# Folding heavy-lift hexacopter

**Who and why**
- Freight and rescue contractors, who must get loads over ground that no vehicle can cross. Many hang their own gear under the drone.
- A crew of two brings it in a van, sets it up beside the road and flies short hops.

**Load and flight**
- Payload 30 kg, on the customers' load frame: four M6 bolts in a 130 × 270 mm rectangle.
- With the drone parked, a load 330 mm tall fits under it.
- Full-load hover of at least 5 minutes, with a fifth of the charge left.
- Thrust at least twice the take-off weight at the pack's nominal voltage.

**Size and mass**
- Ready to fly without load: at most 30 kg.
- Packed: at most 1,500 × 1,300 mm, and 950 mm high.
- Turning rotors stay inside a 3.5 m circle.

**Must work with**
- The crews' battery: 14 cells, 51.8 V, 18 Ah, 180 × 126 × 103 mm, 5.2 kg, on a two-pole plug. It is changed without tools.

**Handling and safety**
- One person unfolds and folds it without tools.
- No single slip may let an arm fold in flight.
- Blades must not swing about in the van.
- A damaged propeller is changed on site with hand tools.
- The pilot can see lights from every side.

**Environment**
- Outdoors, with dust and wet grass. No flying in rain.
- Landings of up to 5 g with full load on firm ground.

**Volume, cost and making**
- 100 a year. A mid-priced professional machine.
- Our trade is small-lot metal airframe work. We can't pay for large moulds, and a small one must serve several hundred pieces a year.

The designer's answer:

**What hovering costs**

I start with mass, because everything else follows from it. I budget 26.2 kg with the battery, so take-off is 56.2 kg, or 551 N, and each rotor hovers at 92 N. A 36-inch propeller sweeps 0.66 m² and draws air down at 7.6 m/s. That is 0.70 kW of ideal power, or about 1.07 kW at the shaft with a figure of merit of 0.65. At 2,560 rpm this is 4 N m. Six rotors at 85% efficiency take 146 A from 51.8 V, and four fifths of 18 Ah then last 5.9 minutes.

A 30-inch propeller would make a smaller machine, but hover power rises as the diameter falls. It would draw 175 A and last 4.9 minutes, which misses the target. I keep 36 inches and put the rotors 1,050 mm from the centre. Neighbouring tips then pass 137 mm apart, inside a 3,013 mm circle.

The motor is a bought direct-drive outrunner set of 5 N m continuous and 11 N m peak. At nominal voltage it reaches about 3,900 rpm. Thrust goes with speed squared, so each rotor gives about 214 N on 9.3 N m. A full pack allows 4,300 rpm and 260 N, and that is my design load for the arms.

**Which way the arms fold**

Sideways folding on upright pins would leave only the latch to keep an arm from swinging in flight. The arms are also long for it: neighbouring hinges stand 490 mm apart and the arm beyond the hinge is 618 mm long, so each arm would have to lie outside its neighbour's hinge. I fold them straight down about a level pin below the tube.

Thrust then keeps the joint shut. Full thrust puts 260 N × 0.56 m = 146 N m on the joint. With the pin below, that moment presses the faces together. With the pin above, the latch would have to hold about 2.6 kN. Here the latch carries the arm's weight, about 11 N m or 200 N at its keeper pin, and about 1 kN in a 5 g landing.

The hinge's radius is bounded on both sides. At 600 mm the folded machine would cover about 1,525 × 1,360 mm. At 350 mm the legs would have to grow by 140 mm and the aerials would stand at 963 mm. At 490 mm it covers 1,305 × 1,170 mm, even with the levers left open. The arm axis then goes 665 mm above the floor, which leaves 18.5 mm under the hanging lamp.

The pin pulls with 146 N m over 51 mm, about 2.9 kN. The 6 mm shoulder screw sees 51 MPa in double shear, and its dry bush 48 MPa. Both hinge halves are milled from 7075, with the lugs blended into the sleeves at R16. A lever hooks a pin behind a sprung cam of 420 stainless steel and stops 5 degrees past its crest. A separate sprung catch in the lever's end is the second lock.

The arm tubes are bought carbon, 40 × 37 mm. Bending at the root collar's mouth is 222 N m, or about 134 MPa. The rivet hole just inside can triple that to about 400 MPa, so the maker must state what the drilled tube bears before release. A 30 mm tube with the same wall has a 27 mm bore, and the pod's power plug measures 27.8 mm across its corners. The plug must pass, because the leads run inside the arm.

**Hub**

Two 3 mm plates of 6061 stand 54 mm apart and hold six milled sockets. The arm's moment becomes a push of up to 4.1 kN in each plate. A 6 mm dowel carries it in shear, so the screws needn't hold by friction. A second clamp grips each tube 96 mm from the centre. The plates are cut by laser, and only the dowel holes are reamed.

The power board lies between the plates, under a 126 mm hatch. The flight controller sits above on four silicone balls, which give about 17 Hz, against 29 Hz from the rotors in empty hover and 43 Hz in loaded hover. The canopy is vacuum-formed ABS, which needs only a simple tool. Slots under the arms let it lift straight off, and printed fillers on the lower plate close them.

**Pod and propeller**

Each arm ends in a milled mount that carries the speed controller's case, with the motor on the case's lid and a lamp in the end. The case sits in the rotor's wash and has grooved sides. The motor base and bell are turned aluminium. Two 6002 bearings carry a steel shaft: the lower one takes the lift, and the upper one slides on a wave washer.

The blades fold, or they would stick out when packed. At 4,300 rpm an 88 g blade, with its centre taken 200 mm out, pulls with about 3.6 kN. Two 7075 plates share that on one M6 bolt. The bolt tightens on a steel sleeve, so the blade stays free, and an O-ring gives the friction. The upper plate is waisted, so a key reaches the four M4 screws and the propeller comes off in one piece. For transport, a foam block pushed onto the tube holds both blades. In flight it sits against the hinge, 19 mm short of the blade tips. Only its grip keeps it there, so it needs a stop.

The lenses (600 a year) and the leg tees (800) are small and numerous enough for moulds. The cover over the motor plug needs no clarity, so it is printed nylon.

**Standing and carrying**

The pack is 103 mm high and won't fit between the plates, so it goes on a tray between the legs, with the load bolted below. Four straps hold it. In a landing, pack and load go straight into the legs and bypass the hub. At 5 g, load, pack and tray together put about 440 N on each corner. I put the legs 130 mm apart along the skids, so every payload bolt lies beside a tray clamp. The tray has only the grip of its clamps, so a 3 mm steel wire near each leg runs from the lower plate through the tray and catches it if a clamp or leg socket slips. The wire's stops touch both plates, which leaves no room to fall, but a load taken suddenly counts double: about 1.8 kN a wire if only two of the four share it. Wires and stops are bought for 3 kN. Under the tray the straps stand 3 mm proud and the clamps' tabs 9 mm, so the load frame seats on four glued 10 mm spacers, and its bolts must be 10 mm longer. The legs are 18 × 13 mm carbon tube, splayed 22 degrees onto skids 722 mm apart.

**Leads, building and service**

Two power leads and a signal cable run through each arm. They lie up to 17.5 mm above the fold pin, so folding draws about 27 mm, and I leave 39 mm in waves. The main plug bears 250 A, and 750 A for seconds, against 146 A in hover and 720 A at most, where the controllers reach their limit.

The hub is built first, then the legs, with the tray aligning its clamps before they are pinched. The tray wires are dropped in through the upper plate's windows, and their lower stops are pressed on under the tray. The hinges follow, and then the outer arms as finished units. Their plugs come through the tubes and are connected through the hatch. The canopy and battery go on last.

**Check against the brief**

- Payload 30 kg: the M6 pattern is met. The load hangs on the grip of four tray clamps with one M3 pinch screw each, and that grip is to be tested. The four tray wires catch the load if a clamp or leg socket slips.
- Load height: met, 378 mm under the spacers. The loose battery plugs hang lower, outside the bolt pattern. Wider loads need a clip that holds them up.
- Hover 5.9 minutes and thrust 2.3 times the weight: both met on paper, to be tested.
- Mass 26.2 kg: met as an estimate, to be weighed.
- Packed size 1,305 × 1,170 × 823 mm, and rotor circle 3,013 mm: met.
- Battery fit and change without tools: met in size, as the 126 mm pack slides out between wires 177 mm apart, and straps and plug open by hand. The crews must still confirm that their plug fits ours.
- Folding without tools, and two locks: met. Lever effort, estimated at 25 to 30 N when greased, is to be tested.
- Blades held in transport and propeller change: met. Lights at all six arm ends: one faces outward every 60 degrees, but the brightness needed in daylight is to be worked out.
- Landing at 5 g: to be tested. I estimate 385 MPa in the legs if the skids slide apart. Unless their maker confirms a higher strength, they need a thicker wall. The latches need the same drop test.
- Dust and wet grass: to be tested. The controllers are potted, but the motors are open. The bare power board needs a coating, and the bearings need seals.
- Price: not costed. Quotes for 100 a year are needed first.

Some weak spots remain. Nothing damps the fold, so a dropped arm can damage its pivot. Each hinge needs a damper that takes up the fall's 13 J (11 from the arm's reach, 2 from the pod's height above the pin) before the stops meet; its size is to be worked out. The 18.5 mm under the folded lamps needs level ground. The packed height leaves 127 mm for longer legs; the crews must say how rough their ground is. The pod branches have no fuses of their own. Each needs one on the power board that carries 120 A and blows before the arm's leads overheat. There is no stop button, only radio disarm or the main plug. A guarded button on a radio link of its own must cut all six throttle signals, so that nobody reaches for the plug among turning blades. Customers' gear gets no power outlet; whether it needs one is to be asked.

**Open points**

- Not yet in the model that follows, and each holds up its release: fold dampers, branch fuses, separate radio stop, foam-block stops, plug clip, board coating, bearing seals.
- Their mass must fit into the 3.8 kg left under the limit.

design.py (build123d, millimetres) builds the pieces and their assembly, and ends with product, the parts list, where each made piece names the folder of its shop programs. Its other words: bodies: what moves as one, the first standing still; joins: how the copies of a body hold; joints: a tree, each at 0 in the pose drawn; stops: copies that meet at the end of a range; followers: pushed along until they touch; springs: their two ends; cables: drawn only; order: each copy with the way it comes from, and how far; show: about six seconds of the product at work; carries: the load of its use; yearly: how many are made in a year; spec: the ratings, loads, sizes and flows of such a product; drives: what moves each axis; tools: tool points with their payload; balances: it walks, flies, swims or balances. Part 1 of 4:

FILE: design.py
import math
from collections import namedtuple
from functools import cache

from build123d import *


# ---------------------------------------------------------------- layout
ARM_ANGLES = (30, 90, 150, 210, 270, 330)  # from +x, which runs along the skids
ARM_Z = 665  # height of the arm tubes' axes
FOLD_R, ROTOR_R = 490, 1050  # from the hub's centre to the hinge's seam and to the rotor; folded, the lamp hangs 18.5 above the floor
SPIN = {30: 1, 90: -1, 150: 1, 210: -1, 270: 1, 330: -1}  # 1: anticlockwise from above
TUBE_D, TUBE_WALL, TUBE_PLAY = 40, 1.5, 0.05  # the tubes are ground this much under the bores that pinch them
LEAD_IN = 0.5  # chamfer at the mouths of bores
SLIT = 1  # saw cut of every pinch clamp
SAW_D = 40  # the slitting saw, whose arc ends a slit
PITCH = {3: 0.5, 4: 0.7, 5: 0.8, 6: 1}  # ISO 261 coarse threads
CLEARANCE = {3: 3.4, 4: 4.5, 5: 5.5, 6: 6.6}  # ISO 273 medium holes
REAM_STOCK, REAM_ROOM = 0.2, 0.6  # the drill is this much smaller than the reamer, and goes this much deeper
RIVET_HOLE, RIVET_GRIP = 4.1, 3.8
PIN_NIP, PIN_PLAY = 0.02, 0.05  # reamed holes that grip a dowel, and those that slip or turn on it

# ---------------------------------------------------------------- canopy (z from the arms' axes)
APOTHEM = {0: 185, 30: 190, 60: 181, 90: 169}  # the twelve faces at the shoulder, by their direction
SKIRT_Z, SHOULDER_Z, CROWN_Z = -33, 42, 102
CANOPY_WALL, CANOPY_EDGE_R, CANOPY_DRAFT = 1.9, 6, 3
STRIP_W, BAND_SLOPE, CHEEK_SLOPE = 140, 20, 36  # arched middle strip, the bands beside it, the facets below those
ARM_OPENING_D = 58
SLOT_SAW_D, SLOT_SAW_OFF, SLOT_TOP_Z = 63, 22, -15  # a saw opens the skirt under each arm, so that the canopy lifts off
CANOPY_SCREW_ANGLES, CANOPY_SCREW_Z = (60, 120, 240, 300), -19
AERIAL_ANGLES, AERIAL_Z, AERIAL_HOLE = (60, 300), 35, 6.5  # the hole takes an SMA bulkhead
AERIAL_REACH, AERIAL_L, AERIAL_LEAN = 27, 122, 6
RECEIVER_CABLE_D, NOTCH_X, NOTCH_Z, NOTCH_D = 4, 50, -28, 14  # open at the skirt's edge, so that the canopy lifts off the receiver's lead

# ---------------------------------------------------------------- hub
PLATE_T, HUB_H, PLATE_INSET, PLATE_CORNER_R = 3, 54, 5, 10
HUB_FACE = HUB_H / 2  # the plates' inner faces lie this far above and below the arms' axes
WINDOW_D, WINDOW_R, HATCH_D = 50, 118, 126  # the pod plugs are reached, and the power board lifts out, through the hatch in the upper plate
DRAIN_D, DRAIN_R, DRAINS = 8, 30, 12  # air for the board, too small for a finger
SOCKET_L, SOCKET_W, SOCKET_SCREW_X, SOCKET_SCREW_Y = 28, 50, (-6, -22), 19
SOCKET_DOWEL, SOCKET_DOWEL_X, SOCKET_DOWEL_IN = (6, 12), -14, 6
COLLAR_D, COLLAR_L, COLLAR_RIVET_X = 44, 33, 25
COLLAR_EAR_W, COLLAR_EAR_X, COLLAR_SCREW_X = 12, 15, (20, 28.5)
EAR_Z, PINCH_Z, LAND_Z, BLEND_R = -31, -26.5, -21.7, 4.5  # under every 44 mm sleeve: ear, its screws, the flat between ears
SIDE_R = 3.2  # inside corners of side profiles
ROOT_CLAMP_R, ROOT_CLAMP_L, ROOT_CLAMP_W, ROOT_BOLT_Y = 96, 12, 60, 25
INNER_TUBE_R = 88  # where the inner tubes begin
ARM_RING_D, ARM_RING_T, ARM_RING_GAP = 64, 3, 18
POST_ANGLES, POST_T, POST_W, POST_BACK, POST_LUG_H = range(0, 360, 60), 8, 9, 12, 12
GROMMET_HOLE, GROMMET_BORE, GROMMET_D, GROMMET_RIM = 12, 8, 16, 2
MAIN_LEAD_X, MAIN_LEAD_Y = 138, 9
SENSOR_SIZE, SENSOR_WINDOW_D, SENSOR_SCREW_X, SENSOR_THREAD_L = (40, 22, 14), 14, 14, 6  # round the plus lead
POWER_BOARD_D, POWER_BOARD_T, POWER_BOARD_LIFT = 120, 2, 15
BOARD_POST_R, BOARD_POST_ANGLES = 52, (60, 120, 240, 300)
POD_PLUG_FACE, POD_PLUG_NOSE, POD_PLUG_PITCH, OUTLET_PIN_D, OUTLET_PIN_HOLE, MAIN_PAD_HOLE = (26, 13), (24, 11), 13, 5, 5.2, 5.5
OUTLET_PIN_R, OUTLET_L, PLUG_L, PLUG_DEPTH, PLUG_NIP = 26, 23, 22, 11, 0.04
MAIN_PAD_X, FEED_PAD_X, FEED_PAD_Y, BOARD_HOLE = 12, -52, 3, 3.2
SHELF_D, SHELF_ARM_W, SHELF_T, DAMPER_D, DAMPER_H, DAMPER_R = 100, 18, 1.5, 15, 15, 72
DAMPER_ANGLES, DAMPER_HOLE = (60, 120, 240, 300), 8  # four balls of 0.4 N/mm under 145 g swing at 17 Hz; the rotors hover at 29 to 43 Hz
CONTROLLER_SIZE, POWER_MODULE_SIZE, RADIO_SIZE, AVIONICS_X = (76, 54, 22), (40, 56, 18), (46, 64, 16), 126
SIGNAL_PLUG, SIGNAL_PLUG_DEPTH, SIGNAL_PLUG_BACK = (8, 4.2), 4, 3  # JST GH, four poles
SUPPLY_PLUG = (10.5, 4.2)  # JST GH, six poles
FEED_PLUG, FEED_PLUG_DEPTH, FEED_PLUG_BACK = (9.2, 4.2), 6, 6  # XT30
AERIAL_PLUG_NOSE, AERIAL_PLUG_NIP, AERIAL_PLUG_D, AERIAL_PLUG_L, AERIAL_PLUG_X, LEAD_HATCH_R = 2.4, 0.01, 4, 9, -12, 57  # MMCX; the signal leads pass the hatch at this radius
THROTTLE_SIDES = {30: (0, 18), 90: (90, 0), 150: (180, -18), 210: (180, 18), 270: (270, 0), 330: (0, -18)}  # by arm: the controller's side, and the place along it

# ---------------------------------------------------------------- satellite mast
MAST_ANGLE, MAST_R, MAST_D, MAST_H, MAST_STUD_L = 90, 217, 12, 64, 8
MAST_FOOT_D, MAST_FOOT_L, MAST_PAD_W, MAST_PAD_Z = 46, 16, 14, 31
PLATFORM_D, PLATFORM_T, RECEIVER_D, RECEIVER_H = 48, 4, 54, 13

# ---------------------------------------------------------------- arm hinge (x from the seam, z from the tube's axis)
HINGE_L, HINGE_FLANGE, HINGE_CABLE_D, HINGE_RIVET_X = 64, 7, 32, 44
KEEL_W, RIB_W, RIB_LAND_Z = 20, 12.6, 22.5
HINGE_EAR_X, HINGE_SCREW_X, HINGE_SLIT_X = 40, (46, 58), 40
PIVOT_Z, PIVOT_D, BUSH_D, LUG_R, LUG_ROOT_X, LUG_W, FORK_W = -28.5, 6, 8, 6.5, 15, 10, 10.2
LUG_BLEND_R, LUG_CUT_X = 16, 21.5  # the lugs' pull spreads into the sleeve's wall through this blend; fork and cheeks are sawn this far
PIVOT_SPACER = (10, 5.3, 2.5)  # carries the nut past the undercut of the shoulder screw
FOLD, BUSH_NIP = 90, 0.03
HEEL = 10  # below the pivot, so that the stop bears 100 N at the pod
SEAM_PIN, SEAM_PIN_Z, SEAM_PIN_OUT = (3, 8), 19.3, 3  # keys the shut seam against twist
LEVER_PIN, KEEPER_PIN, CATCH_PIN = (8, 31), (-14.5, 27.5), (-69, 30)
LATCH_PIN_D, CATCH_PIN_D, POST_R = 4, 3, 4.5
LEVER_W, LEVER_OPEN = 20, 90
LEVER_TAIL, LEVER_WALL = (16.5, 37.5), (-64.5, 31.5)  # the two ends of the lever's underside
LEVER_TIP_X, LEVER_TOP_Z, LEVER_CHEEK_X, LEVER_CHANNEL = -74, (43.5, 39.2), -22.5, RIB_W + 0.4
LEVER_PAD_X = (-61, -57)  # the shut lever lies on this
# The keeper pin rides over the crest of a sprung cam and stops 5 degrees past it. It then draws the seam shut with 380 N, of which the arm's weight takes 200
CAM_W, CAM_R, CAM_Z, CAM_CREST_Z, CAM_TOP_Z = 12, 10, 29, 30.3, 35
CAM_WALL, CAM_GUIDE_D, CAM_STEM_D, CAM_STEM_END, CAM_PLAY = 4.5, 6, 5, -0.7, 0.1
CAM_DRAW, CAM_GIVE, CAM_WASHER = 0.3, 0.4, (7, 3.2, 0.5)  # the cam screw sets the draw; a shoulder ends the give at 660 N
DISC_D, DISC_BORE, DISC_T, DISCS, DISCS_FITTED, DISCS_FREE = 12.5, 6.2, 0.7, 4, 3.5, 4  # DIN 2093 A, in series
LIP_X, LIP_Z, RAMP = -70.6, (23.2, 25.5), 65  # the lip that the catch hooks under; it and the nose slope this much from level
CATCH_W, CATCH_FACE_X, CATCH_TOP_Z, CATCH_TAB = RIB_W, -67, 39, (-95, 29)
CATCH_THROAT_R, CATCH_SHANK, CATCH_GAP = 1.6, 3.2, 0.3
SPRING_D, SPRING_WIRE, SPRING_Z, SPRING_L, SPRING_FREE, SPRING_COILS = 5, 0.8, 35.8, 13, 16.5, 9  # 19 N, which is 4 N at the tab

# ---------------------------------------------------------------- pod (x from the rotor's axis, z from the tube's)
MOUNT_D, MOUNT_X, MOUNT_TUBE_END, MOUNT_NECK_W, MOUNT_BLEND_R = 46, (-50, 40), 12, 42, 5.5
MOUNT_CABLE_D, MOUNT_FOOT_W, MOUNT_FOOT_X, MOUNT_FOOT_Z, MOUNT_EAR_Z = 36, 24, (-40, 15), -37, -33.5
MOUNT_TOE_X, MOUNT_RELIEF_X, MOUNT_RELIEF_Z, MOUNT_PINCH_X, MOUNT_PINCH_Z = (24, 29), (-33, MOUNT_TUBE_END), 2, (-22, 1), -28.5
MOUNT_SCREW_X, MOUNT_SCREW_Y, MOUNT_RELIEF_W, MOUNT_KEEL_W = (-42, 33), 17, 1.5, 16
POD_RIVET_D, POD_RIVET_HOLE, POD_RIVET_X = 3.2, 3.3, (-22, 1)  # a rivet in the first hole of each side sets the rotor upright and keeps the pod on
CABLE_WINDOW_X, CABLE_WINDOW = 20, (16, 29)  # passes the pod plug through the case's floor and the mount's top
CASE_X, CASE_W, CASE_Z, CASE_H, CASE_R, CASE_WALL, CASE_FLOOR = (-84, 43), 62, 23, 19, 5, 3, 3.5
CASE_SCREW_X, CASE_SCREW_Y, CASE_BOSS_R = 37, 26, 3.3
CASE_RIB_X, CASE_RIB_H = (2, 5), 2.5  # locates the controller
CLINCH_D, CLINCH_H, CLINCH_HOLE, CLINCH_SHANK = 6.3, 1.5, 4.2, 0.9  # M3 self-clinching nut
GROOVE_W, GROOVE_DEPTH, GROOVE_ANGLE, GROOVE_PITCH, GROOVE_X, GROOVE_COUNT = 2, 0.8, 25, 14, -55.5, 6  # diamond cooling ribs
# The lid presses the controller's heat plate onto the case through a foam pad, squeezed by a third; 30 W cross the thermal pad with 2 K
ESC_X, ESC_W, ESC_H, THERMAL_PAD, PRESSURE_PAD = (-80.5, 1.5), 42, 14, (80, 40, 0.5), (32, 38, 1.5)
LID_T, PHASE_WINDOW_X, PHASE_WINDOW = 4, -67, (20, 29)
PHASE_PLUG_FACE, PHASE_PLUG_NOSE, PHASE_PLUG_L, PHASE_PLUG_DEPTH, PHASE_PITCH, LAMP_PLUG_Y = (26, 12), (24, 9), 21, 9, 8, 14
COVER_X, COVER_W, COVER_H, COVER_WALL, COVER_SCREW_X, COVER_EAR_T = (-84, -54), 40, 14, 2, -74, 2.5
ESC_Z = CASE_Z + CASE_FLOOR + THERMAL_PAD[2]
LID_Z = CASE_Z + CASE_H
MOTOR_Z = LID_Z + LID_T

# motor, z from the underside of its base
BASE_FOOT_D, BASE_D, BASE_H, BASE_RIM = 56, 100, 9, 2
BASE_HUB_D, BASE_SHOULDER_D, BASE_SCREW_R, BASE_VENT_R, BASE_VENT_W, BASE_VENT_ARC = 44, 50, 22, 38, 14, 26
STATOR_D, STATOR_H, STATOR_Z, SLOTS, POLES, AIR_GAP, WINDING_HEAD = 96, 20, 14, 36, 42, 0.4, 3
BEARING_BORE, BEARING_D, BEARING_W, BEARING_RING_D, BEARING_Z = 15, 32, 9, 20.4, (8, 27)  # 6002
# The lower bearing is pressed in (M7) and takes the lift; the upper one slides (H7) on a wave washer. Both have C3 clearance and sit on a k5 journal.
BEARING_SEAT_D, JOURNAL_D, BEARING_SHOULDER_D = (31.99, 32.01), 15.01, 28
WAVE_D, WAVE_BORE, WAVE_T, WAVE_H = 31.6, 26.4, 0.4, 1.6  # 50 N at this height
SPACER_SIZE = (19, 15.1, BEARING_Z[1] - BEARING_Z[0] - BEARING_W)
HUB_TOP = BEARING_Z[1] + BEARING_W
BELL_D, BELL_TOP, BELL_T, BELL_RIM_D, BELL_EDGE = 105, 48, 3.5, 97, 1.5
RING_BORE, RING_Z, BELL_SPIGOT = 101.4, (10, 39), 4.5
VENTS, VENT_H, VENT_SAW_D, VENT_SAW_R = 16, 4, 20, 56.5
BELL_CEILING = BELL_TOP - BELL_T
SHAFT_FLANGE_D, SHAFT_FLANGE_T, SHAFT_SHOULDER_D, PILOT_D, PILOT_H, SHAFT_END_GAP = 40, 4.5, 20, 12, 7.5, 0.2
SHAFT_WASHER_T, SHAFT_SCREW_DEPTH, PILOT_PLAY, GLUE_GAP = 2.5, 12, 0.04, 0.06
PROP_SCREW_R = 15.5

# propeller, z from the top of the bell
BLADE_PIN_Y, BLADE_ROOT_R, BLADE_ROOT_T, BLADE_NECK = 36.5, 14, 9, 18
PROP_PITCH, BLADE_TOE = 483, 3  # 36 x 19 inch; the folded blades lean this many degrees toward each other
LOWER_PLATE_T, LOWER_PLATE_DISC_D, LOWER_PLATE_MID_T, BRIDGE_Y = 7, 46, 4.5, 21.5
UPPER_PLATE_T, UPPER_PLATE_EDGE, BRIDGE_DROP, BRIDGE_RISE = 7.5, 3.5, 3, 3.5
WAIST_W, WAIST_L = 14, 32  # the propeller screws go in beside it
WEAR_WASHER_D, WEAR_WASHER_T, SLEEVE_D, SLEEVE_PLAY, BLADE_PLAY = 24, 1, 10, 0.2, 0.4
O_RING_BORE, O_RING_CORD, O_GROOVE_W, O_GROOVE_DEPTH = 14, 3, 4, 2  # squeezed 20%, and 10 to 30% with root and washers 0.3 off
BLADE_Z = LOWER_PLATE_T + WEAR_WASHER_T
UPPER_PLATE_Z = BLADE_Z + BLADE_ROOT_T + WEAR_WASHER_T + BLADE_PLAY
BLADE_BOLT_HOLE = 6.2
SLEEVE_SIZE = (SLEEVE_D - SLEEVE_PLAY, BLADE_BOLT_HOLE, round(UPPER_PLATE_Z - LOWER_PLATE_T, 1))
# rows of the blade: distance from its pin, chord, leading edge ahead of the pin's line, thickness, rise, share of the full twist
BLADE_ROWS = ((12, 27, 13.5, 8.4, 0, 0), (24, 27, 13.5, 8.2, 0, 0.05), (45, 38, 16, 7.5, 1, 0.4), (75, 56, 21, 7, 2, 0.68), (120, 66, 25, 6.4, 2, 0.88),
              (180, 55, 22, 5, 1.5, 1), (250, 43, 18, 3.8, 1, 1), (330, 32, 14, 2.8, 0, 1), (390, 24, 10, 2, -1, 1), (420, 18, 5, 1.4, -1.5, 1))
HOLDER_R = {30: 775, 90: 840, 150: 850, 210: 795, 270: 775, 330: 850}  # pushed on by hand
HOLDER_TURNED = (270,)  # these open to the other side
HOLDER_T, HOLDER_W, HOLDER_Z, HOLDER_WINDOW, HOLDER_WINDOW_Z = 20, 130, (-52, 125), (112, 23), MOTOR_Z + BELL_TOP + BLADE_Z + 2.5
HOLDER_GRIP_D, HOLDER_THROAT, HOLDER_MOUTH = 38, 28, 52
HOLDER_PARK_R, HOLDER_JAM_R = FOLD_R + HINGE_L + HOLDER_T / 2, 865  # against the hinge, and wedged on the blades

# lamp, z from the mount's end outward
LENS_D, LENS_FRONT_D, LENS_L, LENS_FLANGE, LENS_WALL, LENS_SPIGOT_D, LENS_SPIGOT_L = 45, 35, 18, 3, 2, 39.8, 12
LENS_TAB_W, LENS_TAB_Z, LENS_TAB_T, LENS_RIBS, LENS_SCREW_X, MOULD_DRAFT = 22, -37, 9, 10, 33, 1
LENS_DISH_D, LENS_DISH, LENS_TAB_RIB_X, LENS_TAB_RIB_W = 22, 0.6, 3.4, 1.2
LAMP_BOARD_D, LAMP_BOARD_T, LAMP_LEDGE_D, LAMP_PAD_X = 34.5, 1.2, 32, 2.5

# ---------------------------------------------------------------- undercarriage
LEG_D, LEG_X, LEG_SPLAY = 18, 65, 22
LEG_WALL = 2.5  # the legs bend about the tray clamps when the skids slide apart
SKID_D, SKID_L, SKID_Y, FOAM_D, FOAM_BORE, FOAM_L = 20, 620, 361, 34, 19.4, 226
SKID_Z = FOAM_D / 2
LEG_RUN = (ARM_Z - HUB_FACE - PLATE_T - SKID_Z) / math.cos(math.radians(LEG_SPLAY))  # from the skid's axis to the lower plate
LEG_START, LEG_END_GAP = SKID_D / 2, 6
LEG_COLLAR_D, LEG_SOCKET_H, LEG_HEAD, LEG_HEAD_H, LEG_SCREW = 24, 32, (42, 26), 14, (15.5, 7)
LEG_EAR_W, LEG_EAR_Y, LEG_PINCH_Y = 12, 20, 15.5
TEE_WALL, TEE_L, TEE_H, TEE_GAP, TEE_EAR, TEE_EAR_R, TEE_EAR_T, TEE_BOSS_D, TEE_HOLE = 2.5, 34, 40, 0.6, (15, 34.5), 4.5, 5, 7.5, 3.2
TEE_ROOT_R = 0.8
TRAY_L, TRAY_W, TRAY_Z, TRAY_SCREW_Y = 310, 356, 391, (159, 170)
PAYLOAD_Y = 135  # the load hangs under the tray by four M6 bolts, each beside a clamp
LOAD_SPACER = (16, CLEARANCE[6], 10)  # keeps the load frame off the straps and the clamps' tabs
TRAY_WIRE_AT, TRAY_WIRE_D, TRAY_WIRE_HOLE, TRAY_WIRE_STOP = (76, 90), 3, 4, (7, 8)  # the wires catch the tray if a clamp or a leg socket slips
TRAY_CLAMP_H, TRAY_TAB_T, TRAY_TAB_W, TRAY_TAB_Y = 20, 9, 16, 153
BATTERY_SIZE, BATTERY_LID_H, BATTERY_RECESS = (180, 126, 103), 10, (74, 66, 3)
BALANCE_PLUG, BALANCE_PLUG_AT = (36, 9, 6), (-34, -74)  # lies on the tray
MAT_T = 2  # rubber under the battery
STRAP_W, STRAP_T, STRAP_SLOT = 20, 1.5, (24, 4)
STRAP_L, STRAP_SEWN, BUCKLE, BUCKLE_Z = 900, 25, (14, 5, 26), 48  # sewn round the buckle; the rest of the length folds back as the tail
LONG_STRAP_Y, LONG_SLOT_X, CROSS_STRAP_X, CROSS_SLOT_Y = 28, 147, 14, 146
TIE_Z, MAIN_LEAD_D, POD_LEAD_D, PHASE_LEAD_D, SIGNAL_D = 435, 8, 5.5, 4, 3
MAIN_PLUG_FACE, MAIN_PLUG_L, MAIN_NOSE, MAIN_NOSE_L, BOOT_L, BOOT_LEAD_X = (32, 16), 23, (29, 13), 12, 22, 4.5
MAIN_PLUG_AT, BATTERY_PLUG_AT = (52, -195, 207), (176, -84, 343)  # where their leads enter

LOW = (Align.CENTER, Align.CENTER, Align.MIN)
HIGH = (Align.CENTER, Align.CENTER, Align.MAX)
UP, DOWN = (0, 0, 1), (0, 0, -1)
SIDES = (1, -1)


# ================================================================ helpers
def sin(degrees):
    return math.sin(math.radians(degrees))


def cos(degrees):
    return math.cos(math.radians(degrees))


def tan(degrees):
    return math.tan(math.radians(degrees))


def polar(radius, angle, across=0):
    return radius * cos(angle) - across * sin(angle), radius * sin(angle) + across * cos(angle)


def aim(point, way):
    """A place at point whose z axis looks along way."""
    return Plane(origin=point, z_dir=way).location


def near(sketch, *points):
    """The sketch's corners that lie nearest to the points."""
    return [sketch.vertices().sort_by_distance((*point, 0))[0] for point in points]


def disc(d):
    with BuildSketch() as sketch:
        Circle(d / 2)
    return sketch.sketch


def polygon(*corners):
    with BuildSketch() as sketch:
        Polygon(*corners, align=None)
    return sketch.sketch


def span(x0, x1, y0, y1, mode=Mode.ADD):
    with Locations(((x0 + x1) / 2, (y0 + y1) / 2)):
        Rectangle(abs(x1 - x0), abs(y1 - y0), mode=mode)


def turn(*profile):
    """Revolves a profile of (radius, z) points about z."""
    with BuildSketch(Plane.XZ) as section:
        Polygon(*profile, align=None)
    revolve(section.sketch, Axis.Z)


def through_y(sketch, width, mode=Mode.ADD):
    """Extrudes a side view (x, z) evenly to both sides."""
    extrude(Plane.XZ * sketch, width / 2, both=True, mode=mode)


# A hole starts at `at` and runs along `way`. Kinds: drill, ream, sink (countersunk for ISO 10642) and tap (d is the thread).
Drilled = namedtuple("Drilled", "at way d depth kind blind", defaults=("drill", False))


def drill(holes):
    for d, depth, kind, blind in dict.fromkeys(hole[2:] for hole in holes):
        with Locations(*[aim(hole.at, hole.way) for hole in holes if hole[2:] == (d, depth, kind, blind)]):
            Cylinder((CLEARANCE[d] if kind == "sink" else d) / 2, depth, align=LOW, mode=Mode.SUBTRACT)
            if kind == "sink":
                Cone(1.12 * d, d / 2, 0.62 * d, align=LOW, mode=Mode.SUBTRACT)
            if kind == "tap" and blind:
                Cylinder((d - PITCH[d]) / 2, depth + 2 * PITCH[d], align=LOW, mode=Mode.SUBTRACT)
            if kind == "ream" and blind:
                Cylinder(round(d - REAM_STOCK, 1) / 2, depth + REAM_ROOM, align=LOW, mode=Mode.SUBTRACT)


def pinch_holes(at, way, width, d):
    """Clear through the near ear, tapped in the far one."""
    return [Drilled(at, way, CLEARANCE[d], (width - SLIT) / 2 + 0.1, blind=True), Drilled(at, way, d, width, "tap")]


def bore(at, way, d, depth):
    """A bore with its lead-in."""
    with Locations(aim(at, way)):
        Cylinder(d / 2, depth, align=LOW, mode=Mode.SUBTRACT)
        Cone(d / 2 + LEAD_IN, d / 2, LEAD_IN, align=LOW, mode=Mode.SUBTRACT)


def saw_track(start, end, d=SAW_D):
    """What the slitting saw sweeps between two places of its centre."""
    with BuildSketch() as track:
        with Locations(Location(((start[0] + end[0]) / 2, (start[1] + end[1]) / 2), math.degrees(math.atan2(end[1] - start[1], end[0] - start[0])))):
            SlotCenterToCenter(math.dist(start, end), d)
    return track.sketch


def keeled(d, ribs, blend):
    """A circle with ribs (width, reach: up if positive), blended into it."""
    with BuildSketch() as section:
        Circle(d / 2)
        for width, reach in ribs:
            span(-width / 2, width / 2, 0, reach)
        fillet(near(section, *[(side * width / 2, math.copysign(math.sqrt(d * d - width * width) / 2, reach)) for width, reach in ribs for side in SIDES]), blend)
    return section.sketch


def make_ring(outside, inside, length):
    with BuildPart() as ring:
        Cylinder(outside / 2, length, align=LOW)
        Cylinder(inside / 2, length, align=LOW, mode=Mode.SUBTRACT)
    return ring.part


def plug_key(width, height, under=0):
    """A plug's nose, with two corners cut so that it enters one way only."""
    with BuildSketch() as key:
        Rectangle(width - under, height - under)
        chamfer(key.vertices().group_by(Axis.X)[-1], 0.3 * height)
    return key.sketch


Plug = namedtuple("Plug", "nose depth back")
PLUGS = {"Signal plug": Plug(SIGNAL_PLUG, SIGNAL_PLUG_DEPTH, SIGNAL_PLUG_BACK), "Supply plug": Plug(SUPPLY_PLUG, SIGNAL_PLUG_DEPTH, SIGNAL_PLUG_BACK),
         "Feed plug": Plug(FEED_PLUG, FEED_PLUG_DEPTH, FEED_PLUG_BACK)}


def make_block(size, radius, sockets=()):
    """Each socket is a mouth, and the name of the plug that it takes."""
    with BuildPart() as block:
        Box(*size, align=LOW)
        fillet(block.edges().filter_by(Axis.Z), radius)
        chamfer(block.edges().group_by(Axis.Z)[-1], radius / 3)
        for mouth, plug in sockets:
            with BuildSketch(mouth):
                add(plug_key(*PLUGS[plug].nose, PLUG_NIP))
            extrude(amount=-PLUGS[plug].depth, mode=Mode.SUBTRACT)
    return block.part


# ================================================================ canopy
def apothem(angle):
    return APOTHEM[min(angle % 180, 180 - angle % 180)]


def skirt_r(angle, z):
    """How far the outside of the skirt stands from the centre."""
    return apothem(angle) + (SHOULDER_Z - z) * tan(CANOPY_DRAFT)


def skirt_place(angle, z, across=0):
    """A point on the outside of the skirt and the way into it."""
    return (*polar(skirt_r(angle, z), angle, across), z), (*polar(-cos(CANOPY_DRAFT), angle), -sin(CANOPY_DRAFT))


def twelve_sides(inset):
    corners = []
    for angle in range(0, 360, 30):
        this, following = apothem(angle) - inset, apothem(angle + 30) - inset
        corners.append(polar(this, angle, (following - this * cos(30)) / sin(30)))
    return corners


@cache
def canopy_form(inset):
    """The canopy's solid shape, inset from its skin; it runs on below the skirt's edge."""
    rise = CROWN_Z - SHOULDER_Z
    arch_r = (APOTHEM[0] ** 2 + rise ** 2) / (2 * rise)
    top, reach = arch_r - CANOPY_EDGE_R, 200
    with BuildPart() as form:
        for z in (SKIRT_Z - 20, CROWN_Z + 10):
            with BuildSketch(Plane.XY.offset(z)):
                Polygon(*twelve_sides(CANOPY_EDGE_R + (z - SHOULDER_Z) * tan(CANOPY_DRAFT)), align=None)
        loft(ruled=True)
        with BuildSketch(Plane.YZ):
            with Locations((0, CROWN_Z - arch_r)):
                band = top - (reach - STRIP_W / 2) * tan(BAND_SLOPE)
                Polygon((-reach, 0), (reach, 0), (reach, band), (STRIP_W / 2, top), (-STRIP_W / 2, top), (-reach, band), align=None)
        revolve(axis=Axis((0, 0, CROWN_Z - arch_r), (0, 1, 0)), mode=Mode.INTERSECT)
        for angle in (60, 90, 120, 240, 270, 300):
            cheek = Plane((*polar(apothem(angle), angle), SHOULDER_Z), z_dir=(*polar(sin(CHEEK_SLOPE), angle), cos(CHEEK_SLOPE)))
            split(bisect_by=cheek.offset(-CANOPY_EDGE_R), keep=Keep.BOTTOM)
        offset(amount=CANOPY_EDGE_R - inset, kind=Kind.ARC)
    return form.part


def skirt_hole(place, d):
    point, way = place
    return Drilled(tuple(Vector(point) - Vector(way)), way, d, CANOPY_WALL + 2)


CANOPY_HOLES = [
    *[Drilled((*polar(skirt_r(angle, SKIRT_Z) + 1, angle), 0), (*polar(-1, angle), 0), ARM_OPENING_D, 8) for angle in ARM_ANGLES],
    *[skirt_hole(skirt_place(angle, CANOPY_SCREW_Z), CLEARANCE[3]) for angle in CANOPY_SCREW_ANGLES],
    *[skirt_hole(skirt_place(angle, AERIAL_Z), AERIAL_HOLE) for angle in AERIAL_ANGLES],
    skirt_hole(skirt_place(MAST_ANGLE, NOTCH_Z, -NOTCH_X), NOTCH_D),
]


def make_canopy():
    with BuildPart() as canopy:
        add(canopy_form(0))
        add(canopy_form(CANOPY_WALL), mode=Mode.SUBTRACT)
        split(bisect_by=Plane.XY.offset(SKIRT_Z))
        drill(CANOPY_HOLES)
        with Locations(*[(*polar(apothem(angle) + SLOT_SAW_OFF, angle), SLOT_TOP_Z) for angle in ARM_ANGLES]):
            Cylinder(SLOT_SAW_D / 2, -SKIRT_Z, align=HIGH, mode=Mode.SUBTRACT)
    return canopy.part


def make_skirt_filler():
    """Closes the canopy's slot under an arm; x from the edge of the lower plate, under which its foot is glued."""
    under, foot, play = -HUB_FACE - PLATE_T, (10, 27), 0.4
    outside = [(PLATE_INSET + (SHOULDER_Z - z) * tan(CANOPY_DRAFT), z) for z in (SKIRT_Z, SLOT_TOP_Z)]
    with BuildPart() as filler:
        through_y(polygon(*outside, (outside[1][0] - CANOPY_WALL, SLOT_TOP_Z), (outside[0][0] - CANOPY_WALL, SKIRT_Z)), SLOT_SAW_D)
        with Locations((PLATE_INSET + SLOT_SAW_OFF, 0, 0)):
            Cylinder(SLOT_SAW_D / 2 - play, 2 * SLOT_SAW_D, mode=Mode.INTERSECT)
        through_y(polygon((-foot[0], SKIRT_Z), (outside[0][0] - 1, SKIRT_Z), (outside[0][0] - 1, under), (-foot[0], under)), foot[1])
        extrude(Plane.YZ * disc(ARM_OPENING_D), 3 * PLATE_INSET, mode=Mode.SUBTRACT)
    return filler.part


def make_arm_ring():
    with BuildPart() as ring:
        with BuildSketch():
            Circle(ARM_RING_D / 2)
            Circle(COLLAR_D / 2, mode=Mode.SUBTRACT)
            span(-ARM_RING_GAP / 2, ARM_RING_GAP / 2, 0, -ARM_RING_D, Mode.SUBTRACT)  # passes the collar's ear
        extrude(amount=ARM_RING_T)
    return ring.part


# ================================================================ hub
def socket_r(angle):
    return apothem(angle) - PLATE_INSET


def post_r(angle):
    return skirt_r(angle, CANOPY_SCREW_Z) - CANOPY_WALL * cos(CANOPY_DRAFT) - POST_BACK


def leg_y(z):
    return SKID_Y - (z - SKID_Z) * tan(LEG_SPLAY)


def plate_holes(points, d, thickness=PLATE_T, kind="drill"):
    return [Drilled((x, y, thickness), DOWN, d, thickness, kind) for x, y in points]


LEG_TOP_Y = leg_y(ARM_Z - HUB_FACE - PLATE_T)
SOCKET_SCREWS = [polar(socket_r(angle) + x, angle, side * SOCKET_SCREW_Y) for angle in ARM_ANGLES for x in SOCKET_SCREW_X for side in SIDES]
ROOT_BOLTS = [polar(ROOT_CLAMP_R, angle, side * ROOT_BOLT_Y) for angle in ARM_ANGLES for side in SIDES]
POSTS = [polar(post_r(angle), angle) for angle in POST_ANGLES]
LEG_SCREWS = [(x * LEG_X + u * LEG_SCREW[0], y * LEG_TOP_Y + v * LEG_SCREW[1]) for y in SIDES for x in SIDES for u in SIDES for v in SIDES]
BOARD_POSTS = [polar(BOARD_POST_R, angle) for angle in BOARD_POST_ANGLES]
TRAY_WIRES = [(x * TRAY_WIRE_AT[0], y * TRAY_WIRE_AT[1]) for x in SIDES for y in SIDES]
DAMPERS = [polar(DAMPER_R, angle) for angle in DAMPER_ANGLES]
UPPER_WINDOWS = plate_holes([(0, 0)], HATCH_D) + plate_holes([polar(WINDOW_R, angle) for angle in DAMPER_ANGLES], WINDOW_D)
LOWER_WINDOWS = plate_holes([polar(DRAIN_R, 360 * k / DRAINS) for k in range(DRAINS)], DRAIN_D)
LOWER_GROMMETS = [(MAIN_LEAD_X, side * MAIN_LEAD_Y) for side in SIDES]
SENSOR_AT = LOWER_GROMMETS[1]
SENSOR_SCREWS = [(SENSOR_AT[0] + side * SENSOR_SCREW_X, SENSOR_AT[1]) for side in SIDES]
PLATE_DOWEL_HOLES = plate_holes([polar(socket_r(angle) + SOCKET_DOWEL_X, angle) for angle in ARM_ANGLES], SOCKET_DOWEL[0] + PIN_PLAY, kind="ream")
LOWER_PLATE_HOLES = plate_holes(SOCKET_SCREWS + ROOT_BOLTS + LEG_SCREWS, CLEARANCE[4]) + plate_holes(POSTS + BOARD_POSTS + SENSOR_SCREWS, CLEARANCE[3]) + plate_holes(LOWER_GROMMETS, GROMMET_HOLE) + plate_holes(TRAY_WIRES, TRAY_WIRE_HOLE)
UPPER_PLATE_HOLES = plate_holes(SOCKET_SCREWS + ROOT_BOLTS, CLEARANCE[4]) + plate_holes(POSTS, CLEARANCE[3]) + plate_holes(DAMPERS, DAMPER_HOLE)
SHELF_HOLES = plate_holes(DAMPERS, DAMPER_HOLE, SHELF_T)


def hub_plate(holes):
    with BuildPart() as plate:
        with BuildSketch() as outline:
            Polygon(*twelve_sides(PLATE_INSET), align=None)
            fillet(outline.vertices(), PLATE_CORNER_R)
        extrude(amount=PLATE_T)
        drill(holes + PLATE_DOWEL_HOLES)
    return plate.part


def make_lower_plate():
    return hub_plate(LOWER_WINDOWS + LOWER_PLATE_HOLES)


def make_upper_plate():
    return hub_plate(UPPER_WINDOWS + UPPER_PLATE_HOLES)


def make_shelf():
    with BuildPart() as shelf:
        with BuildSketch() as outline:
            Circle(SHELF_D / 2)
            for angle in DAMPER_ANGLES[:2]:
                SlotCenterToCenter(2 * DAMPER_R, SHELF_ARM_W, rotation=angle)
            fillet(near(outline, *[polar(SHELF_D / 2, angle, side * SHELF_ARM_W / 2) for angle in DAMPER_ANGLES for side in SIDES]), BLEND_R)
        extrude(amount=SHELF_T)
        drill(SHELF_HOLES)
    return shelf.part


SLIT_Z = -TUBE_D / 2 + 2 - SAW_D / 2  # the saw's centre, when it just breaks into a tube's bore
COLLAR_SLIT = ((COLLAR_EAR_X + 2, SLIT_Z), (COLLAR_L + SAW_D / 2 + 5, SLIT_Z))
ROOT_SOCKET_HOLES = [
    *[Drilled((x, y * SOCKET_SCREW_Y, z * HUB_FACE), (0, 0, -z), 4, 8.5, "tap", True) for z in SIDES for x in SOCKET_SCREW_X for y in SIDES],
    *[hole for x in COLLAR_SCREW_X for hole in pinch_holes((x, COLLAR_EAR_W / 2, PINCH_Z), (0, -1, 0), COLLAR_EAR_W, 3)],
    Drilled((COLLAR_RIVET_X, 0, COLLAR_D / 2), DOWN, RIVET_HOLE, 3),
    *[Drilled((SOCKET_DOWEL_X, 0, z * HUB_FACE), (0, 0, -z), SOCKET_DOWEL[0] - PIN_NIP, HUB_FACE - TUBE_D / 2 + 1, "ream") for z in SIDES],
]


def collar_side():
    with BuildSketch() as side:
        span(0, COLLAR_L, LAND_Z, COLLAR_D)
        span(COLLAR_EAR_X, COLLAR_L, EAR_Z, 0)
        span(-SOCKET_L, 0, -HUB_FACE, 0)
        fillet(near(side, (0, LAND_Z), (COLLAR_EAR_X, LAND_Z), (COLLAR_EAR_X, EAR_Z)), SIDE_R)
    return side.sketch


def make_root_socket():
    """x runs out along the arm, from the edge of the hub plates."""
    with BuildPart() as socket:
        extrude(Plane.YZ * keeled(COLLAR_D, [(COLLAR_EAR_W, EAR_Z)], BLEND_R), COLLAR_L)
        through_y(collar_side(), 2 * COLLAR_D, Mode.INTERSECT)
        with BuildSketch(Plane.YZ):
            RectangleRounded(SOCKET_W, HUB_H, 2)
        extrude(amount=-SOCKET_L)
        bore((COLLAR_L, 0, 0), (-1, 0, 0), TUBE_D, COLLAR_L + SOCKET_L)
        through_y(saw_track(*COLLAR_SLIT), SLIT, Mode.SUBTRACT)
        drill(ROOT_SOCKET_HOLES)
    return socket.part


ROOT_CLAMP_HOLES = [Drilled((0, side * ROOT_BOLT_Y, ROOT_CLAMP_L / 2), (1, 0, 0), CLEARANCE[4], HUB_FACE - SLIT / 2) for side in SIDES]


def make_root_clamp():
    """One half, lying flat; x runs from the hub plate to the tube's axis."""
    with BuildPart() as clamp:
        with BuildSketch():
            span(0, HUB_FACE - SLIT / 2, -ROOT_CLAMP_W / 2, ROOT_CLAMP_W / 2)
        extrude(amount=ROOT_CLAMP_L)
        bore((HUB_FACE, 0, ROOT_CLAMP_L), DOWN, TUBE_D, ROOT_CLAMP_L)
        drill(ROOT_CLAMP_HOLES)
    return clamp.part


POST_LUG_Z = CANOPY_SCREW_Z - CANOPY_WALL * sin(CANOPY_DRAFT)
HUB_POST_HOLES = [
    *[Drilled((0, side * HUB_FACE, POST_T / 2), (0, -side, 0), 3, 8.5, "tap", True) for side in SIDES],
    Drilled((POST_BACK, POST_LUG_Z, POST_T / 2), (-cos(CANOPY_DRAFT), -sin(CANOPY_DRAFT), 0), 3, 5.5, "tap", True),
]


def make_hub_post():
    """Spaces the plates; its lug leans with the skirt and takes a canopy screw. It lies flat, y is its height."""
    lug = [(POST_BACK - rise * tan(CANOPY_DRAFT), POST_LUG_Z + rise) for rise in (-POST_LUG_H / 2, POST_LUG_H / 2)]
    with BuildPart() as post:
        with BuildSketch() as outline:
            span(-POST_W / 2, POST_W / 2, -HUB_FACE, HUB_FACE)
            Polygon((0, -HUB_FACE), (POST_W / 2, -HUB_FACE), *lug, (POST_W / 2, lug[1][1] + POST_LUG_H), (0, lug[1][1] + POST_LUG_H), align=None)
            fillet(near(outline, *lug), 1)
        extrude(amount=POST_T)
        drill(HUB_POST_HOLES)
    return post.part


OUTLET_PINS = {angle: [polar(OUTLET_PIN_R, angle, side * POD_PLUG_PITCH / 2) for side in SIDES] for angle in ARM_ANGLES}


def make_power_board():
    with BuildPart() as board:
        with BuildSketch():
            Circle(POWER_BOARD_D / 2)
            with Locations(*BOARD_POSTS):
                Circle(BOARD_HOLE / 2, mode=Mode.SUBTRACT)
            with Locations(*[pin for pins in OUTLET_PINS.values() for pin in pins]):
                Circle(OUTLET_PIN_HOLE / 2, mode=Mode.SUBTRACT)
            with Locations(*[(MAIN_PAD_X, side * MAIN_LEAD_Y) for side in SIDES]):
                Circle(MAIN_PAD_HOLE / 2, mode=Mode.SUBTRACT)
        extrude(amount=POWER_BOARD_T)
    return board.part


# ================================================================ satellite mast
MAST_PINCH_Z = PINCH_Z - 1
MAST_FOOT_HOLES = [
    Drilled((0, MAST_PAD_Z, MAST_FOOT_L / 2), (0, -1, 0), 6, MAST_PAD_Z - TUBE_D / 2 + 1, "tap"),
    *pinch_holes((COLLAR_EAR_W / 2, MAST_PINCH_Z, MAST_FOOT_L / 2), (-1, 0, 0), COLLAR_EAR_W, 3),
]
MAST_FOOT_SLIT = ((SLIT_Z, -SAW_D / 2 - 5), (SLIT_Z, MAST_FOOT_L + SAW_D / 2 + 5))
MAST_HOLE = Drilled((0, 0, MAST_H), DOWN, 4, 8, "tap", True)
PLATFORM_HOLES = [Drilled((0, 0, PLATFORM_T), DOWN, 4, PLATFORM_T, "sink")]
MAST_RELIEF = (4.6, 2)  # diameter and width of the undercut behind the M6 stud


def make_mast_foot():
    """A pinch ring on the arm tube, which runs along z; the mast stands along y."""
    with BuildPart() as foot:
        extrude(keeled(MAST_FOOT_D, [(MAST_PAD_W, MAST_PAD_Z), (COLLAR_EAR_W, EAR_Z - 1)], BLEND_R), MAST_FOOT_L)
        bore((0, 0, MAST_FOOT_L), DOWN, TUBE_D, MAST_FOOT_L)
        extrude(Plane.YZ * saw_track(*MAST_FOOT_SLIT), SLIT / 2, both=True, mode=Mode.SUBTRACT)
        drill(MAST_FOOT_HOLES)
    return foot.part


def make_mast():
    neck, width = MAST_RELIEF[0] / 2, MAST_RELIEF[1]
    with BuildPart() as mast:
        turn((0, -MAST_STUD_L), (2.3, -MAST_STUD_L), (3, -MAST_STUD_L + 0.7), (3, -width), (neck, -width), (neck, 0), (MAST_D / 2, 0), (MAST_D / 2, MAST_H), (0, MAST_H))
        drill([MAST_HOLE])
    return mast.part


def make_platform():
    with BuildPart() as platform:
        Cylinder(PLATFORM_D / 2, PLATFORM_T, align=LOW)
        drill(PLATFORM_HOLES)
    return platform.part


# ================================================================ arm hinge and latch
def lever_underside(x):
    return LEVER_WALL[1] + (x - LEVER_WALL[0]) * (LEVER_TAIL[1] - LEVER_WALL[1]) / (LEVER_TAIL[0] - LEVER_WALL[0])


SEAM_PIN_SOCKET = Drilled((0, 0, SEAM_PIN_Z), (-1, 0, 0), SEAM_PIN[0] + 2 * PIN_PLAY, SEAM_PIN_OUT + 1, blind=True)


def hinge_holes(way):
    """The holes of the outer (1) or inner (-1) half."""
    holes = [hole for x in HINGE_SCREW_X for hole in pinch_holes((way * x, KEEL_W / 2, PINCH_Z), (0, -1, 0), KEEL_W, 3)]
    holes.append(Drilled((way * HINGE_RIVET_X, COLLAR_D / 2, 0), (0, -1, 0), RIVET_HOLE, 3))
    holes.append(Drilled((0, KEEL_W / 2, PIVOT_Z), (0, -1, 0), BUSH_D if way > 0 else PIVOT_D, KEEL_W, "ream"))
    if way > 0:
        holes.append(Drilled((LEVER_PIN[0], RIB_W / 2, LEVER_PIN[1]), (0, -1, 0), LATCH_PIN_D + PIN_PLAY, RIB_W, "ream"))
        holes.append(Drilled((0, 0, SEAM_PIN_Z), (1, 0, 0), SEAM_PIN[0] - PIN_NIP, SEAM_PIN[1] - SEAM_PIN_OUT, "ream", True))
    else:
        holes.append(Drilled((0, 0, CAM_Z), (-1, 0, 0), CAM_STEM_D, CAM_WALL, "ream"))
        holes.append(SEAM_PIN_SOCKET)
    return holes


def hinge_slit(way):
    return (way * HINGE_SLIT_X, SLIT_Z), (way * (HINGE_L + SAW_D / 2 + 5), SLIT_Z)


def hinge_underside(way):
    """Side view of a half's sleeve, pinch ear and pivot lug. Each lug's heel lands under the other half when the arm hangs straight down."""
    heel, sole = way * (PIVOT_Z - LAND_Z), PIVOT_Z - HEEL
    with BuildSketch() as side:
        with Locations((0, PIVOT_Z)):
            Circle(LUG_R)
        span(0, -way * LUG_R, PIVOT_Z + LUG_R - 0.4, 0, Mode.SUBTRACT)  # clears the other half
        Polygon(*[(0, LAND_Z), (0, PIVOT_Z), (heel, PIVOT_Z), (heel, sole), (way * LUG_R / 2, sole), (way * LUG_ROOT_X, LAND_Z)][::way], align=None)
        span(0, way * HINGE_L, LAND_Z, RIB_LAND_Z)
        span(way * HINGE_EAR_X, way * HINGE_L, EAR_Z, 0)
        fillet(near(side, (way * HINGE_EAR_X, LAND_Z), (way * HINGE_EAR_X, EAR_Z), (way * LUG_R / 2, sole)), SIDE_R)
        fillet(near(side, (way * LUG_ROOT_X, LAND_Z)), LUG_BLEND_R)
    return side.sketch


def inner_hinge_side():
    """On the rib stand the wall that carries the cam, the pad that stops the lever, and the lip."""
    tip = (LIP_X, LIP_Z[0] + CATCH_GAP)
    lip = [(-HINGE_L, RIB_LAND_Z), (-HINGE_L, LIP_Z[0]), (LIP_X, LIP_Z[0]), tip, (LIP_X + (LIP_Z[1] - tip[1]) / tan(RAMP), LIP_Z[1])]
    pad = [(LEVER_PAD_X[0], LIP_Z[1]), *[(x, lever_underside(x)) for x in LEVER_PAD_X], (LEVER_PAD_X[1] + 4, RIB_LAND_Z)]
    with BuildSketch() as side:
        add(hinge_underside(-1))
        span(-CAM_WALL, 0, RIB_LAND_Z, CAM_Z + DISC_D / 2 + CATCH_GAP)
        Polygon(*(lip + pad)[::-1], align=None)
        fillet(near(side, pad[0], pad[-1]), SIDE_R)
    return side.sketch


def outer_hinge_side():
    """The post stands back from the cam screw. The open lever's tail lands on the rib behind it, which is relieved for it."""
    relief_z, foot = RIB_LAND_Z + SIDE_R, (LEVER_PIN[0] - POST_R, RIB_LAND_Z)
    relief = (LEVER_PIN[0] + math.sqrt((POST_R + SIDE_R) ** 2 - (LEVER_PIN[1] - relief_z) ** 2), relief_z)
    with BuildSketch() as side:
        add(hinge_underside(1))
        Polygon(foot, (relief[0], RIB_LAND_Z), relief, LEVER_PIN, (foot[0], LEVER_PIN[1]), align=None)
        with Locations(LEVER_PIN):
            Circle(POST_R)
        with Locations(relief):
            Circle(SIDE_R, mode=Mode.SUBTRACT)
        fillet(near(side, foot), SIDE_R)
    return side.sketch


def hinge_half(way, side):
    with BuildPart() as half:
        extrude(Plane.YZ * keeled(COLLAR_D, [(KEEL_W, -40), (RIB_W, 40)], BLEND_R), HINGE_L + 10, both=True)
        through_y(side, 2 * COLLAR_D, Mode.INTERSECT)
        bore((way * HINGE_L, 0, 0), (-way, 0, 0), TUBE_D, HINGE_L - HINGE_FLANGE)
        bore((0, 0, 0), (way, 0, 0), HINGE_CABLE_D, HINGE_FLANGE)
        cuts = [(0, FORK_W)] if way < 0 else [(y * (LUG_W + KEEL_W) / 2, KEEL_W) for y in SIDES]
        for y, width in cuts:  # the inner half's fork, or the cheeks of the outer half's lug
            with Locations((0, y, LAND_Z)):
                Box(2 * (LUG_ROOT_X + LUG_BLEND_R), width, 20, align=HIGH, mode=Mode.SUBTRACT)
        through_y(saw_track(*hinge_slit(way)), SLIT, Mode.SUBTRACT)
        drill(hinge_holes(way))
        if way < 0:
            bore(*SEAM_PIN_SOCKET[:4])
    return half.part


def make_inner_hinge():
    return hinge_half(-1, inner_hinge_side())


def make_outer_hinge():
    return hinge_half(1, outer_hinge_side())


CAM_BACK_X = -CAM_WALL - DISCS_FITTED
CAM_SHOULDER_X = -CAM_WALL - CAM_GIVE
CAM_CENTRE = (KEEPER_PIN[0] + math.sqrt((CAM_R + LATCH_PIN_D / 2) ** 2 - (CAM_CREST_Z - KEEPER_PIN[1]) ** 2), CAM_CREST_Z)
CAM_HOLES = [Drilled((CAM_STEM_END, CAM_Z, 0), (-1, 0, 0), 3, 5.5, "tap", True)]


def cam_head():
    """Its flat underside lies on the rib and keeps it from turning."""
    with BuildSketch() as head:
        with Locations(CAM_CENTRE):
            Circle(CAM_R)
        span(CAM_CENTRE[0] - 2 * CAM_R, CAM_BACK_X, RIB_LAND_Z + 2 * PIN_PLAY, CAM_TOP_Z, Mode.INTERSECT)
    return head.sketch

def make_latch_cam():
    """Lies like the lever. The disc springs sit on the thicker part of its stem, and the thinner part slides in the hinge's wall."""
    with BuildPart() as cam:
        extrude(cam_head(), CAM_W / 2, both=True)
        with Locations(aim((CAM_BACK_X, CAM_Z, 0), (1, 0, 0))):
            for d, end in ((CAM_GUIDE_D, CAM_SHOULDER_X), (CAM_STEM_D, CAM_STEM_END)):
                Cylinder((d - CAM_PLAY) / 2, end - CAM_BACK_X, align=LOW)
        drill(CAM_HOLES)
    return cam.part


def make_pivot_spacer():
    return make_ring(*PIVOT_SPACER)


LEVER_HOLES = [
    *[Drilled((x, y, LEVER_W / 2), DOWN, d - PIN_NIP, LEVER_W, "ream") for (x, y), d in ((LEVER_PIN, LATCH_PIN_D), (KEEPER_PIN, LATCH_PIN_D), (CATCH_PIN, CATCH_PIN_D))],
    Drilled((LEVER_WALL[0], SPRING_Z, 0), (1, 0, 0), SPRING_D + 0.2, SPRING_L + CATCH_FACE_X - LEVER_WALL[0], blind=True),
]
CATCH_HOLES = [Drilled((*CATCH_PIN, CATCH_W / 2), DOWN, CATCH_PIN_D + 2 * PIN_PLAY, CATCH_W)]
CATCH_CORNER = (CATCH_FACE_X - CATCH_PIN[0], CATCH_TOP_Z - CATCH_PIN[1])
CATCH_OPEN = round(math.degrees(math.asin((LEVER_WALL[0] - CATCH_PIN[0]) / math.hypot(*CATCH_CORNER)) - math.atan2(*CATCH_CORNER)), 1)


def make_lever():
    """Lies on its side: y is up on the arm. Its cheeks straddle the hinge's rib, and its forked tip takes the catch."""
    top = list(zip((LEVER_TAIL[0], LEVER_TIP_X), LEVER_TOP_Z))
    sole, jaw = KEEPER_PIN[1] - 4, CATCH_PIN[1] - 3.5
    cheek = [(LEVER_CHEEK_X, lever_underside(LEVER_CHEEK_X)), (KEEPER_PIN[0] - 4, sole), (LEVER_PIN[0] + 3, sole)]
    fork = [(LEVER_TIP_X, jaw), (LEVER_WALL[0], jaw), (LEVER_WALL[0] + 3, lever_underside(LEVER_WALL[0] + 3))]
    with BuildPart() as lever:
        with BuildSketch() as side:
            Polygon(LEVER_TAIL, *top, *fork, *cheek, align=None)
            fillet(near(side, fork[2], *cheek), SIDE_R)
            fillet(near(side, *top, *fork[:2]), 1.5)
        extrude(amount=LEVER_W / 2, both=True)
        with BuildSketch():
            Polygon(*[(x, lever_underside(x)) for x in (20, LEVER_WALL[0])], (LEVER_WALL[0], 0), (20, 0), align=None)
            span(LEVER_TIP_X - 5, LEVER_WALL[0], 0, 50)
        extrude(amount=LEVER_CHANNEL / 2, both=True, mode=Mode.SUBTRACT)
        drill(LEVER_HOLES)
    return lever.part


def make_catch():
    """Lies like the lever. The nose hooks under the hinge's lip, straight below the pin; the tail rests against the lever; a finger lifts the tab."""
    back, hook, sole = LIP_X - CATCH_THROAT_R - 0.1, LIP_Z[0] - CATCH_GAP, TUBE_D / 2 + 0.8
    tail, under, shank = LEVER_WALL[0] + 2, LIP_Z[1] + 0.8, back - CATCH_SHANK
    nose = [(CATCH_PIN[0] - (hook - CATCH_GAP - sole) / tan(RAMP), sole), (CATCH_PIN[0], hook - CATCH_GAP), (CATCH_PIN[0], hook)]
    inside = [(back, hook), (back, under), (CATCH_FACE_X, lever_underside(CATCH_FACE_X))]
    beak = [(LEVER_TIP_X - 1, CATCH_TOP_Z), (CATCH_TAB[0] + 7, 26.5), (CATCH_TAB[0] + 2, CATCH_TAB[1] + 1), (CATCH_TAB[0], CATCH_TAB[1] - 1), (CATCH_TAB[0] + 7, 22.5)]
    arch = [(LEVER_TIP_X - 4.5, 31), (shank, 27)]
    with BuildPart() as catch:
        with BuildSketch() as side:
            Polygon(*nose, *inside[:2], (CATCH_FACE_X, under), (tail, CATCH_PIN[1]), (tail, lever_underside(tail)), inside[2], (CATCH_FACE_X, CATCH_TOP_Z), *beak, *arch, (shank, sole), align=None)
            fillet(near(side, *inside), CATCH_THROAT_R)
            fillet(near(side, beak[0], beak[1], beak[4], *arch), 2)
        extrude(amount=CATCH_W / 2, both=True)
        drill(CATCH_HOLES)
    return catch.part


def make_catch_spring():
    return make_ring(SPRING_D, SPRING_D - 2 * SPRING_WIRE, SPRING_L)


# ================================================================ pod
MOUNT_SCREWS = [(x, side * MOUNT_SCREW_Y) for x in MOUNT_SCREW_X for side in SIDES]
CASE_SCREWS = [(x * CASE_SCREW_X, y * CASE_SCREW_Y) for x in SIDES for y in SIDES]
COVER_SCREWS = [(COVER_SCREW_X, side * CASE_SCREW_Y) for side in SIDES]
BASE_SCREWS = [polar(BASE_SCREW_R, angle) for angle in range(45, 360, 90)]
PROP_SCREWS = [polar(PROP_SCREW_R, angle) for angle in range(45, 360, 90)]
BELL_SCREWS = [(side * PROP_SCREW_R, 0) for side in SIDES]  # hold the bell on the shaft when the propeller is off
BLADE_PINS = [(0, side * BLADE_PIN_Y) for side in SIDES]
MOUNT_RECESS_Z = (MOUNT_EAR_Z - 0.5, -MOUNT_D / 2 - 0.5)  # between the foot and the barrel the keel is narrower
MOUNT_SAW_D = 63  # its arbor passes under the foot
MOUNT_SLIT = [(x, SLIT_Z + (SAW_D - MOUNT_SAW_D) / 2) for x in (MOUNT_X[0] - MOUNT_SAW_D / 2 - 5, MOUNT_TUBE_END - 10)]
MOUNT_HOLES = [
    *[Drilled((x, y, CASE_Z), DOWN, 4, 7.6, "tap", True) for x, y in MOUNT_SCREWS],
    *[hole for x in MOUNT_PINCH_X for hole in pinch_holes((x, MOUNT_KEEL_W / 2, MOUNT_PINCH_Z), (0, -1, 0), MOUNT_KEEL_W, 4)],
    *[Drilled((x, side * MOUNT_D / 2, 0), (0, -side, 0), POD_RIVET_HOLE, 3.5) for x in POD_RIVET_X for side in SIDES],
    *[Drilled((LENS_SCREW_X, side * MOUNT_D / 2, 0), (0, -side, 0), 3, 3.5, "tap") for side in SIDES],
]


def mount_side():
    land = -MOUNT_D / 2 + 0.3
    inside = [(MOUNT_FOOT_X[1] + 2.5, MOUNT_EAR_Z), (MOUNT_TOE_X[0] - 2.5, MOUNT_EAR_Z), (MOUNT_TOE_X[1] + 1, land)]
    foot, toe = ([(x, MOUNT_FOOT_Z) for x in ends] for ends in (MOUNT_FOOT_X, MOUNT_TOE_X))
    with BuildSketch() as side:
        Polygon((MOUNT_X[0], CASE_Z), (MOUNT_X[0], land - 4), *foot, *inside[:2], *toe, inside[2], (MOUNT_X[1], land), (MOUNT_X[1], CASE_Z), align=None)
        fillet(near(side, *inside), SIDE_R)
    return side.sketch


def make_pod_mount():
    with BuildPart() as mount:
        extrude(Plane.YZ * keeled(MOUNT_D, [(MOUNT_NECK_W, CASE_Z + 5), (MOUNT_FOOT_W, MOUNT_FOOT_Z - 5)], MOUNT_BLEND_R), 60, both=True)
        through_y(mount_side(), 2 * MOUNT_D, Mode.INTERSECT)
        with Locations(*[(0, side * (MOUNT_KEEL_W + MOUNT_D) / 2, MOUNT_RECESS_Z[0]) for side in SIDES]):
            Box(120, MOUNT_D, MOUNT_RECESS_Z[1] - MOUNT_RECESS_Z[0], align=LOW, mode=Mode.SUBTRACT)
        bore((MOUNT_X[0], 0, 0), (1, 0, 0), TUBE_D, MOUNT_TUBE_END - MOUNT_X[0])
        bore((MOUNT_X[1], 0, 0), (-1, 0, 0), TUBE_D, LENS_SPIGOT_L + 1)
        extrude(Plane.YZ * disc(MOUNT_CABLE_D), MOUNT_X[1], mode=Mode.SUBTRACT)
        with BuildSketch():
            with Locations((CABLE_WINDOW_X, 0)):
                RectangleRounded(*CABLE_WINDOW, BLEND_R)
        extrude(amount=CASE_Z, mode=Mode.SUBTRACT)
        through_y(saw_track(*MOUNT_SLIT, MOUNT_SAW_D), SLIT, Mode.SUBTRACT)
        with Locations(*[(x, 0, MOUNT_RELIEF_Z) for x in MOUNT_RELIEF_X]):  # cross cuts, which free the jaws
            Box(MOUNT_RELIEF_W, 2 * MOUNT_D, MOUNT_D, align=HIGH, mode=Mode.SUBTRACT)
        drill(MOUNT_HOLES)
    return mount.part


GROOVE_CENTRES = [(GROOVE_X + k * GROOVE_PITCH, CASE_H / 2) for k in range(GROOVE_COUNT)]
CASE_HOLES = [
    *[Drilled((x, y, CASE_FLOOR), DOWN, 4, CASE_FLOOR, "sink") for x, y in MOUNT_SCREWS],
    *[Drilled((x, y, CASE_H), DOWN, CLEARANCE[3], CASE_H) for x, y in CASE_SCREWS],
    *[Drilled((x, y, CASE_H), DOWN, 3, 7, "tap", True) for x, y in COVER_SCREWS],
]
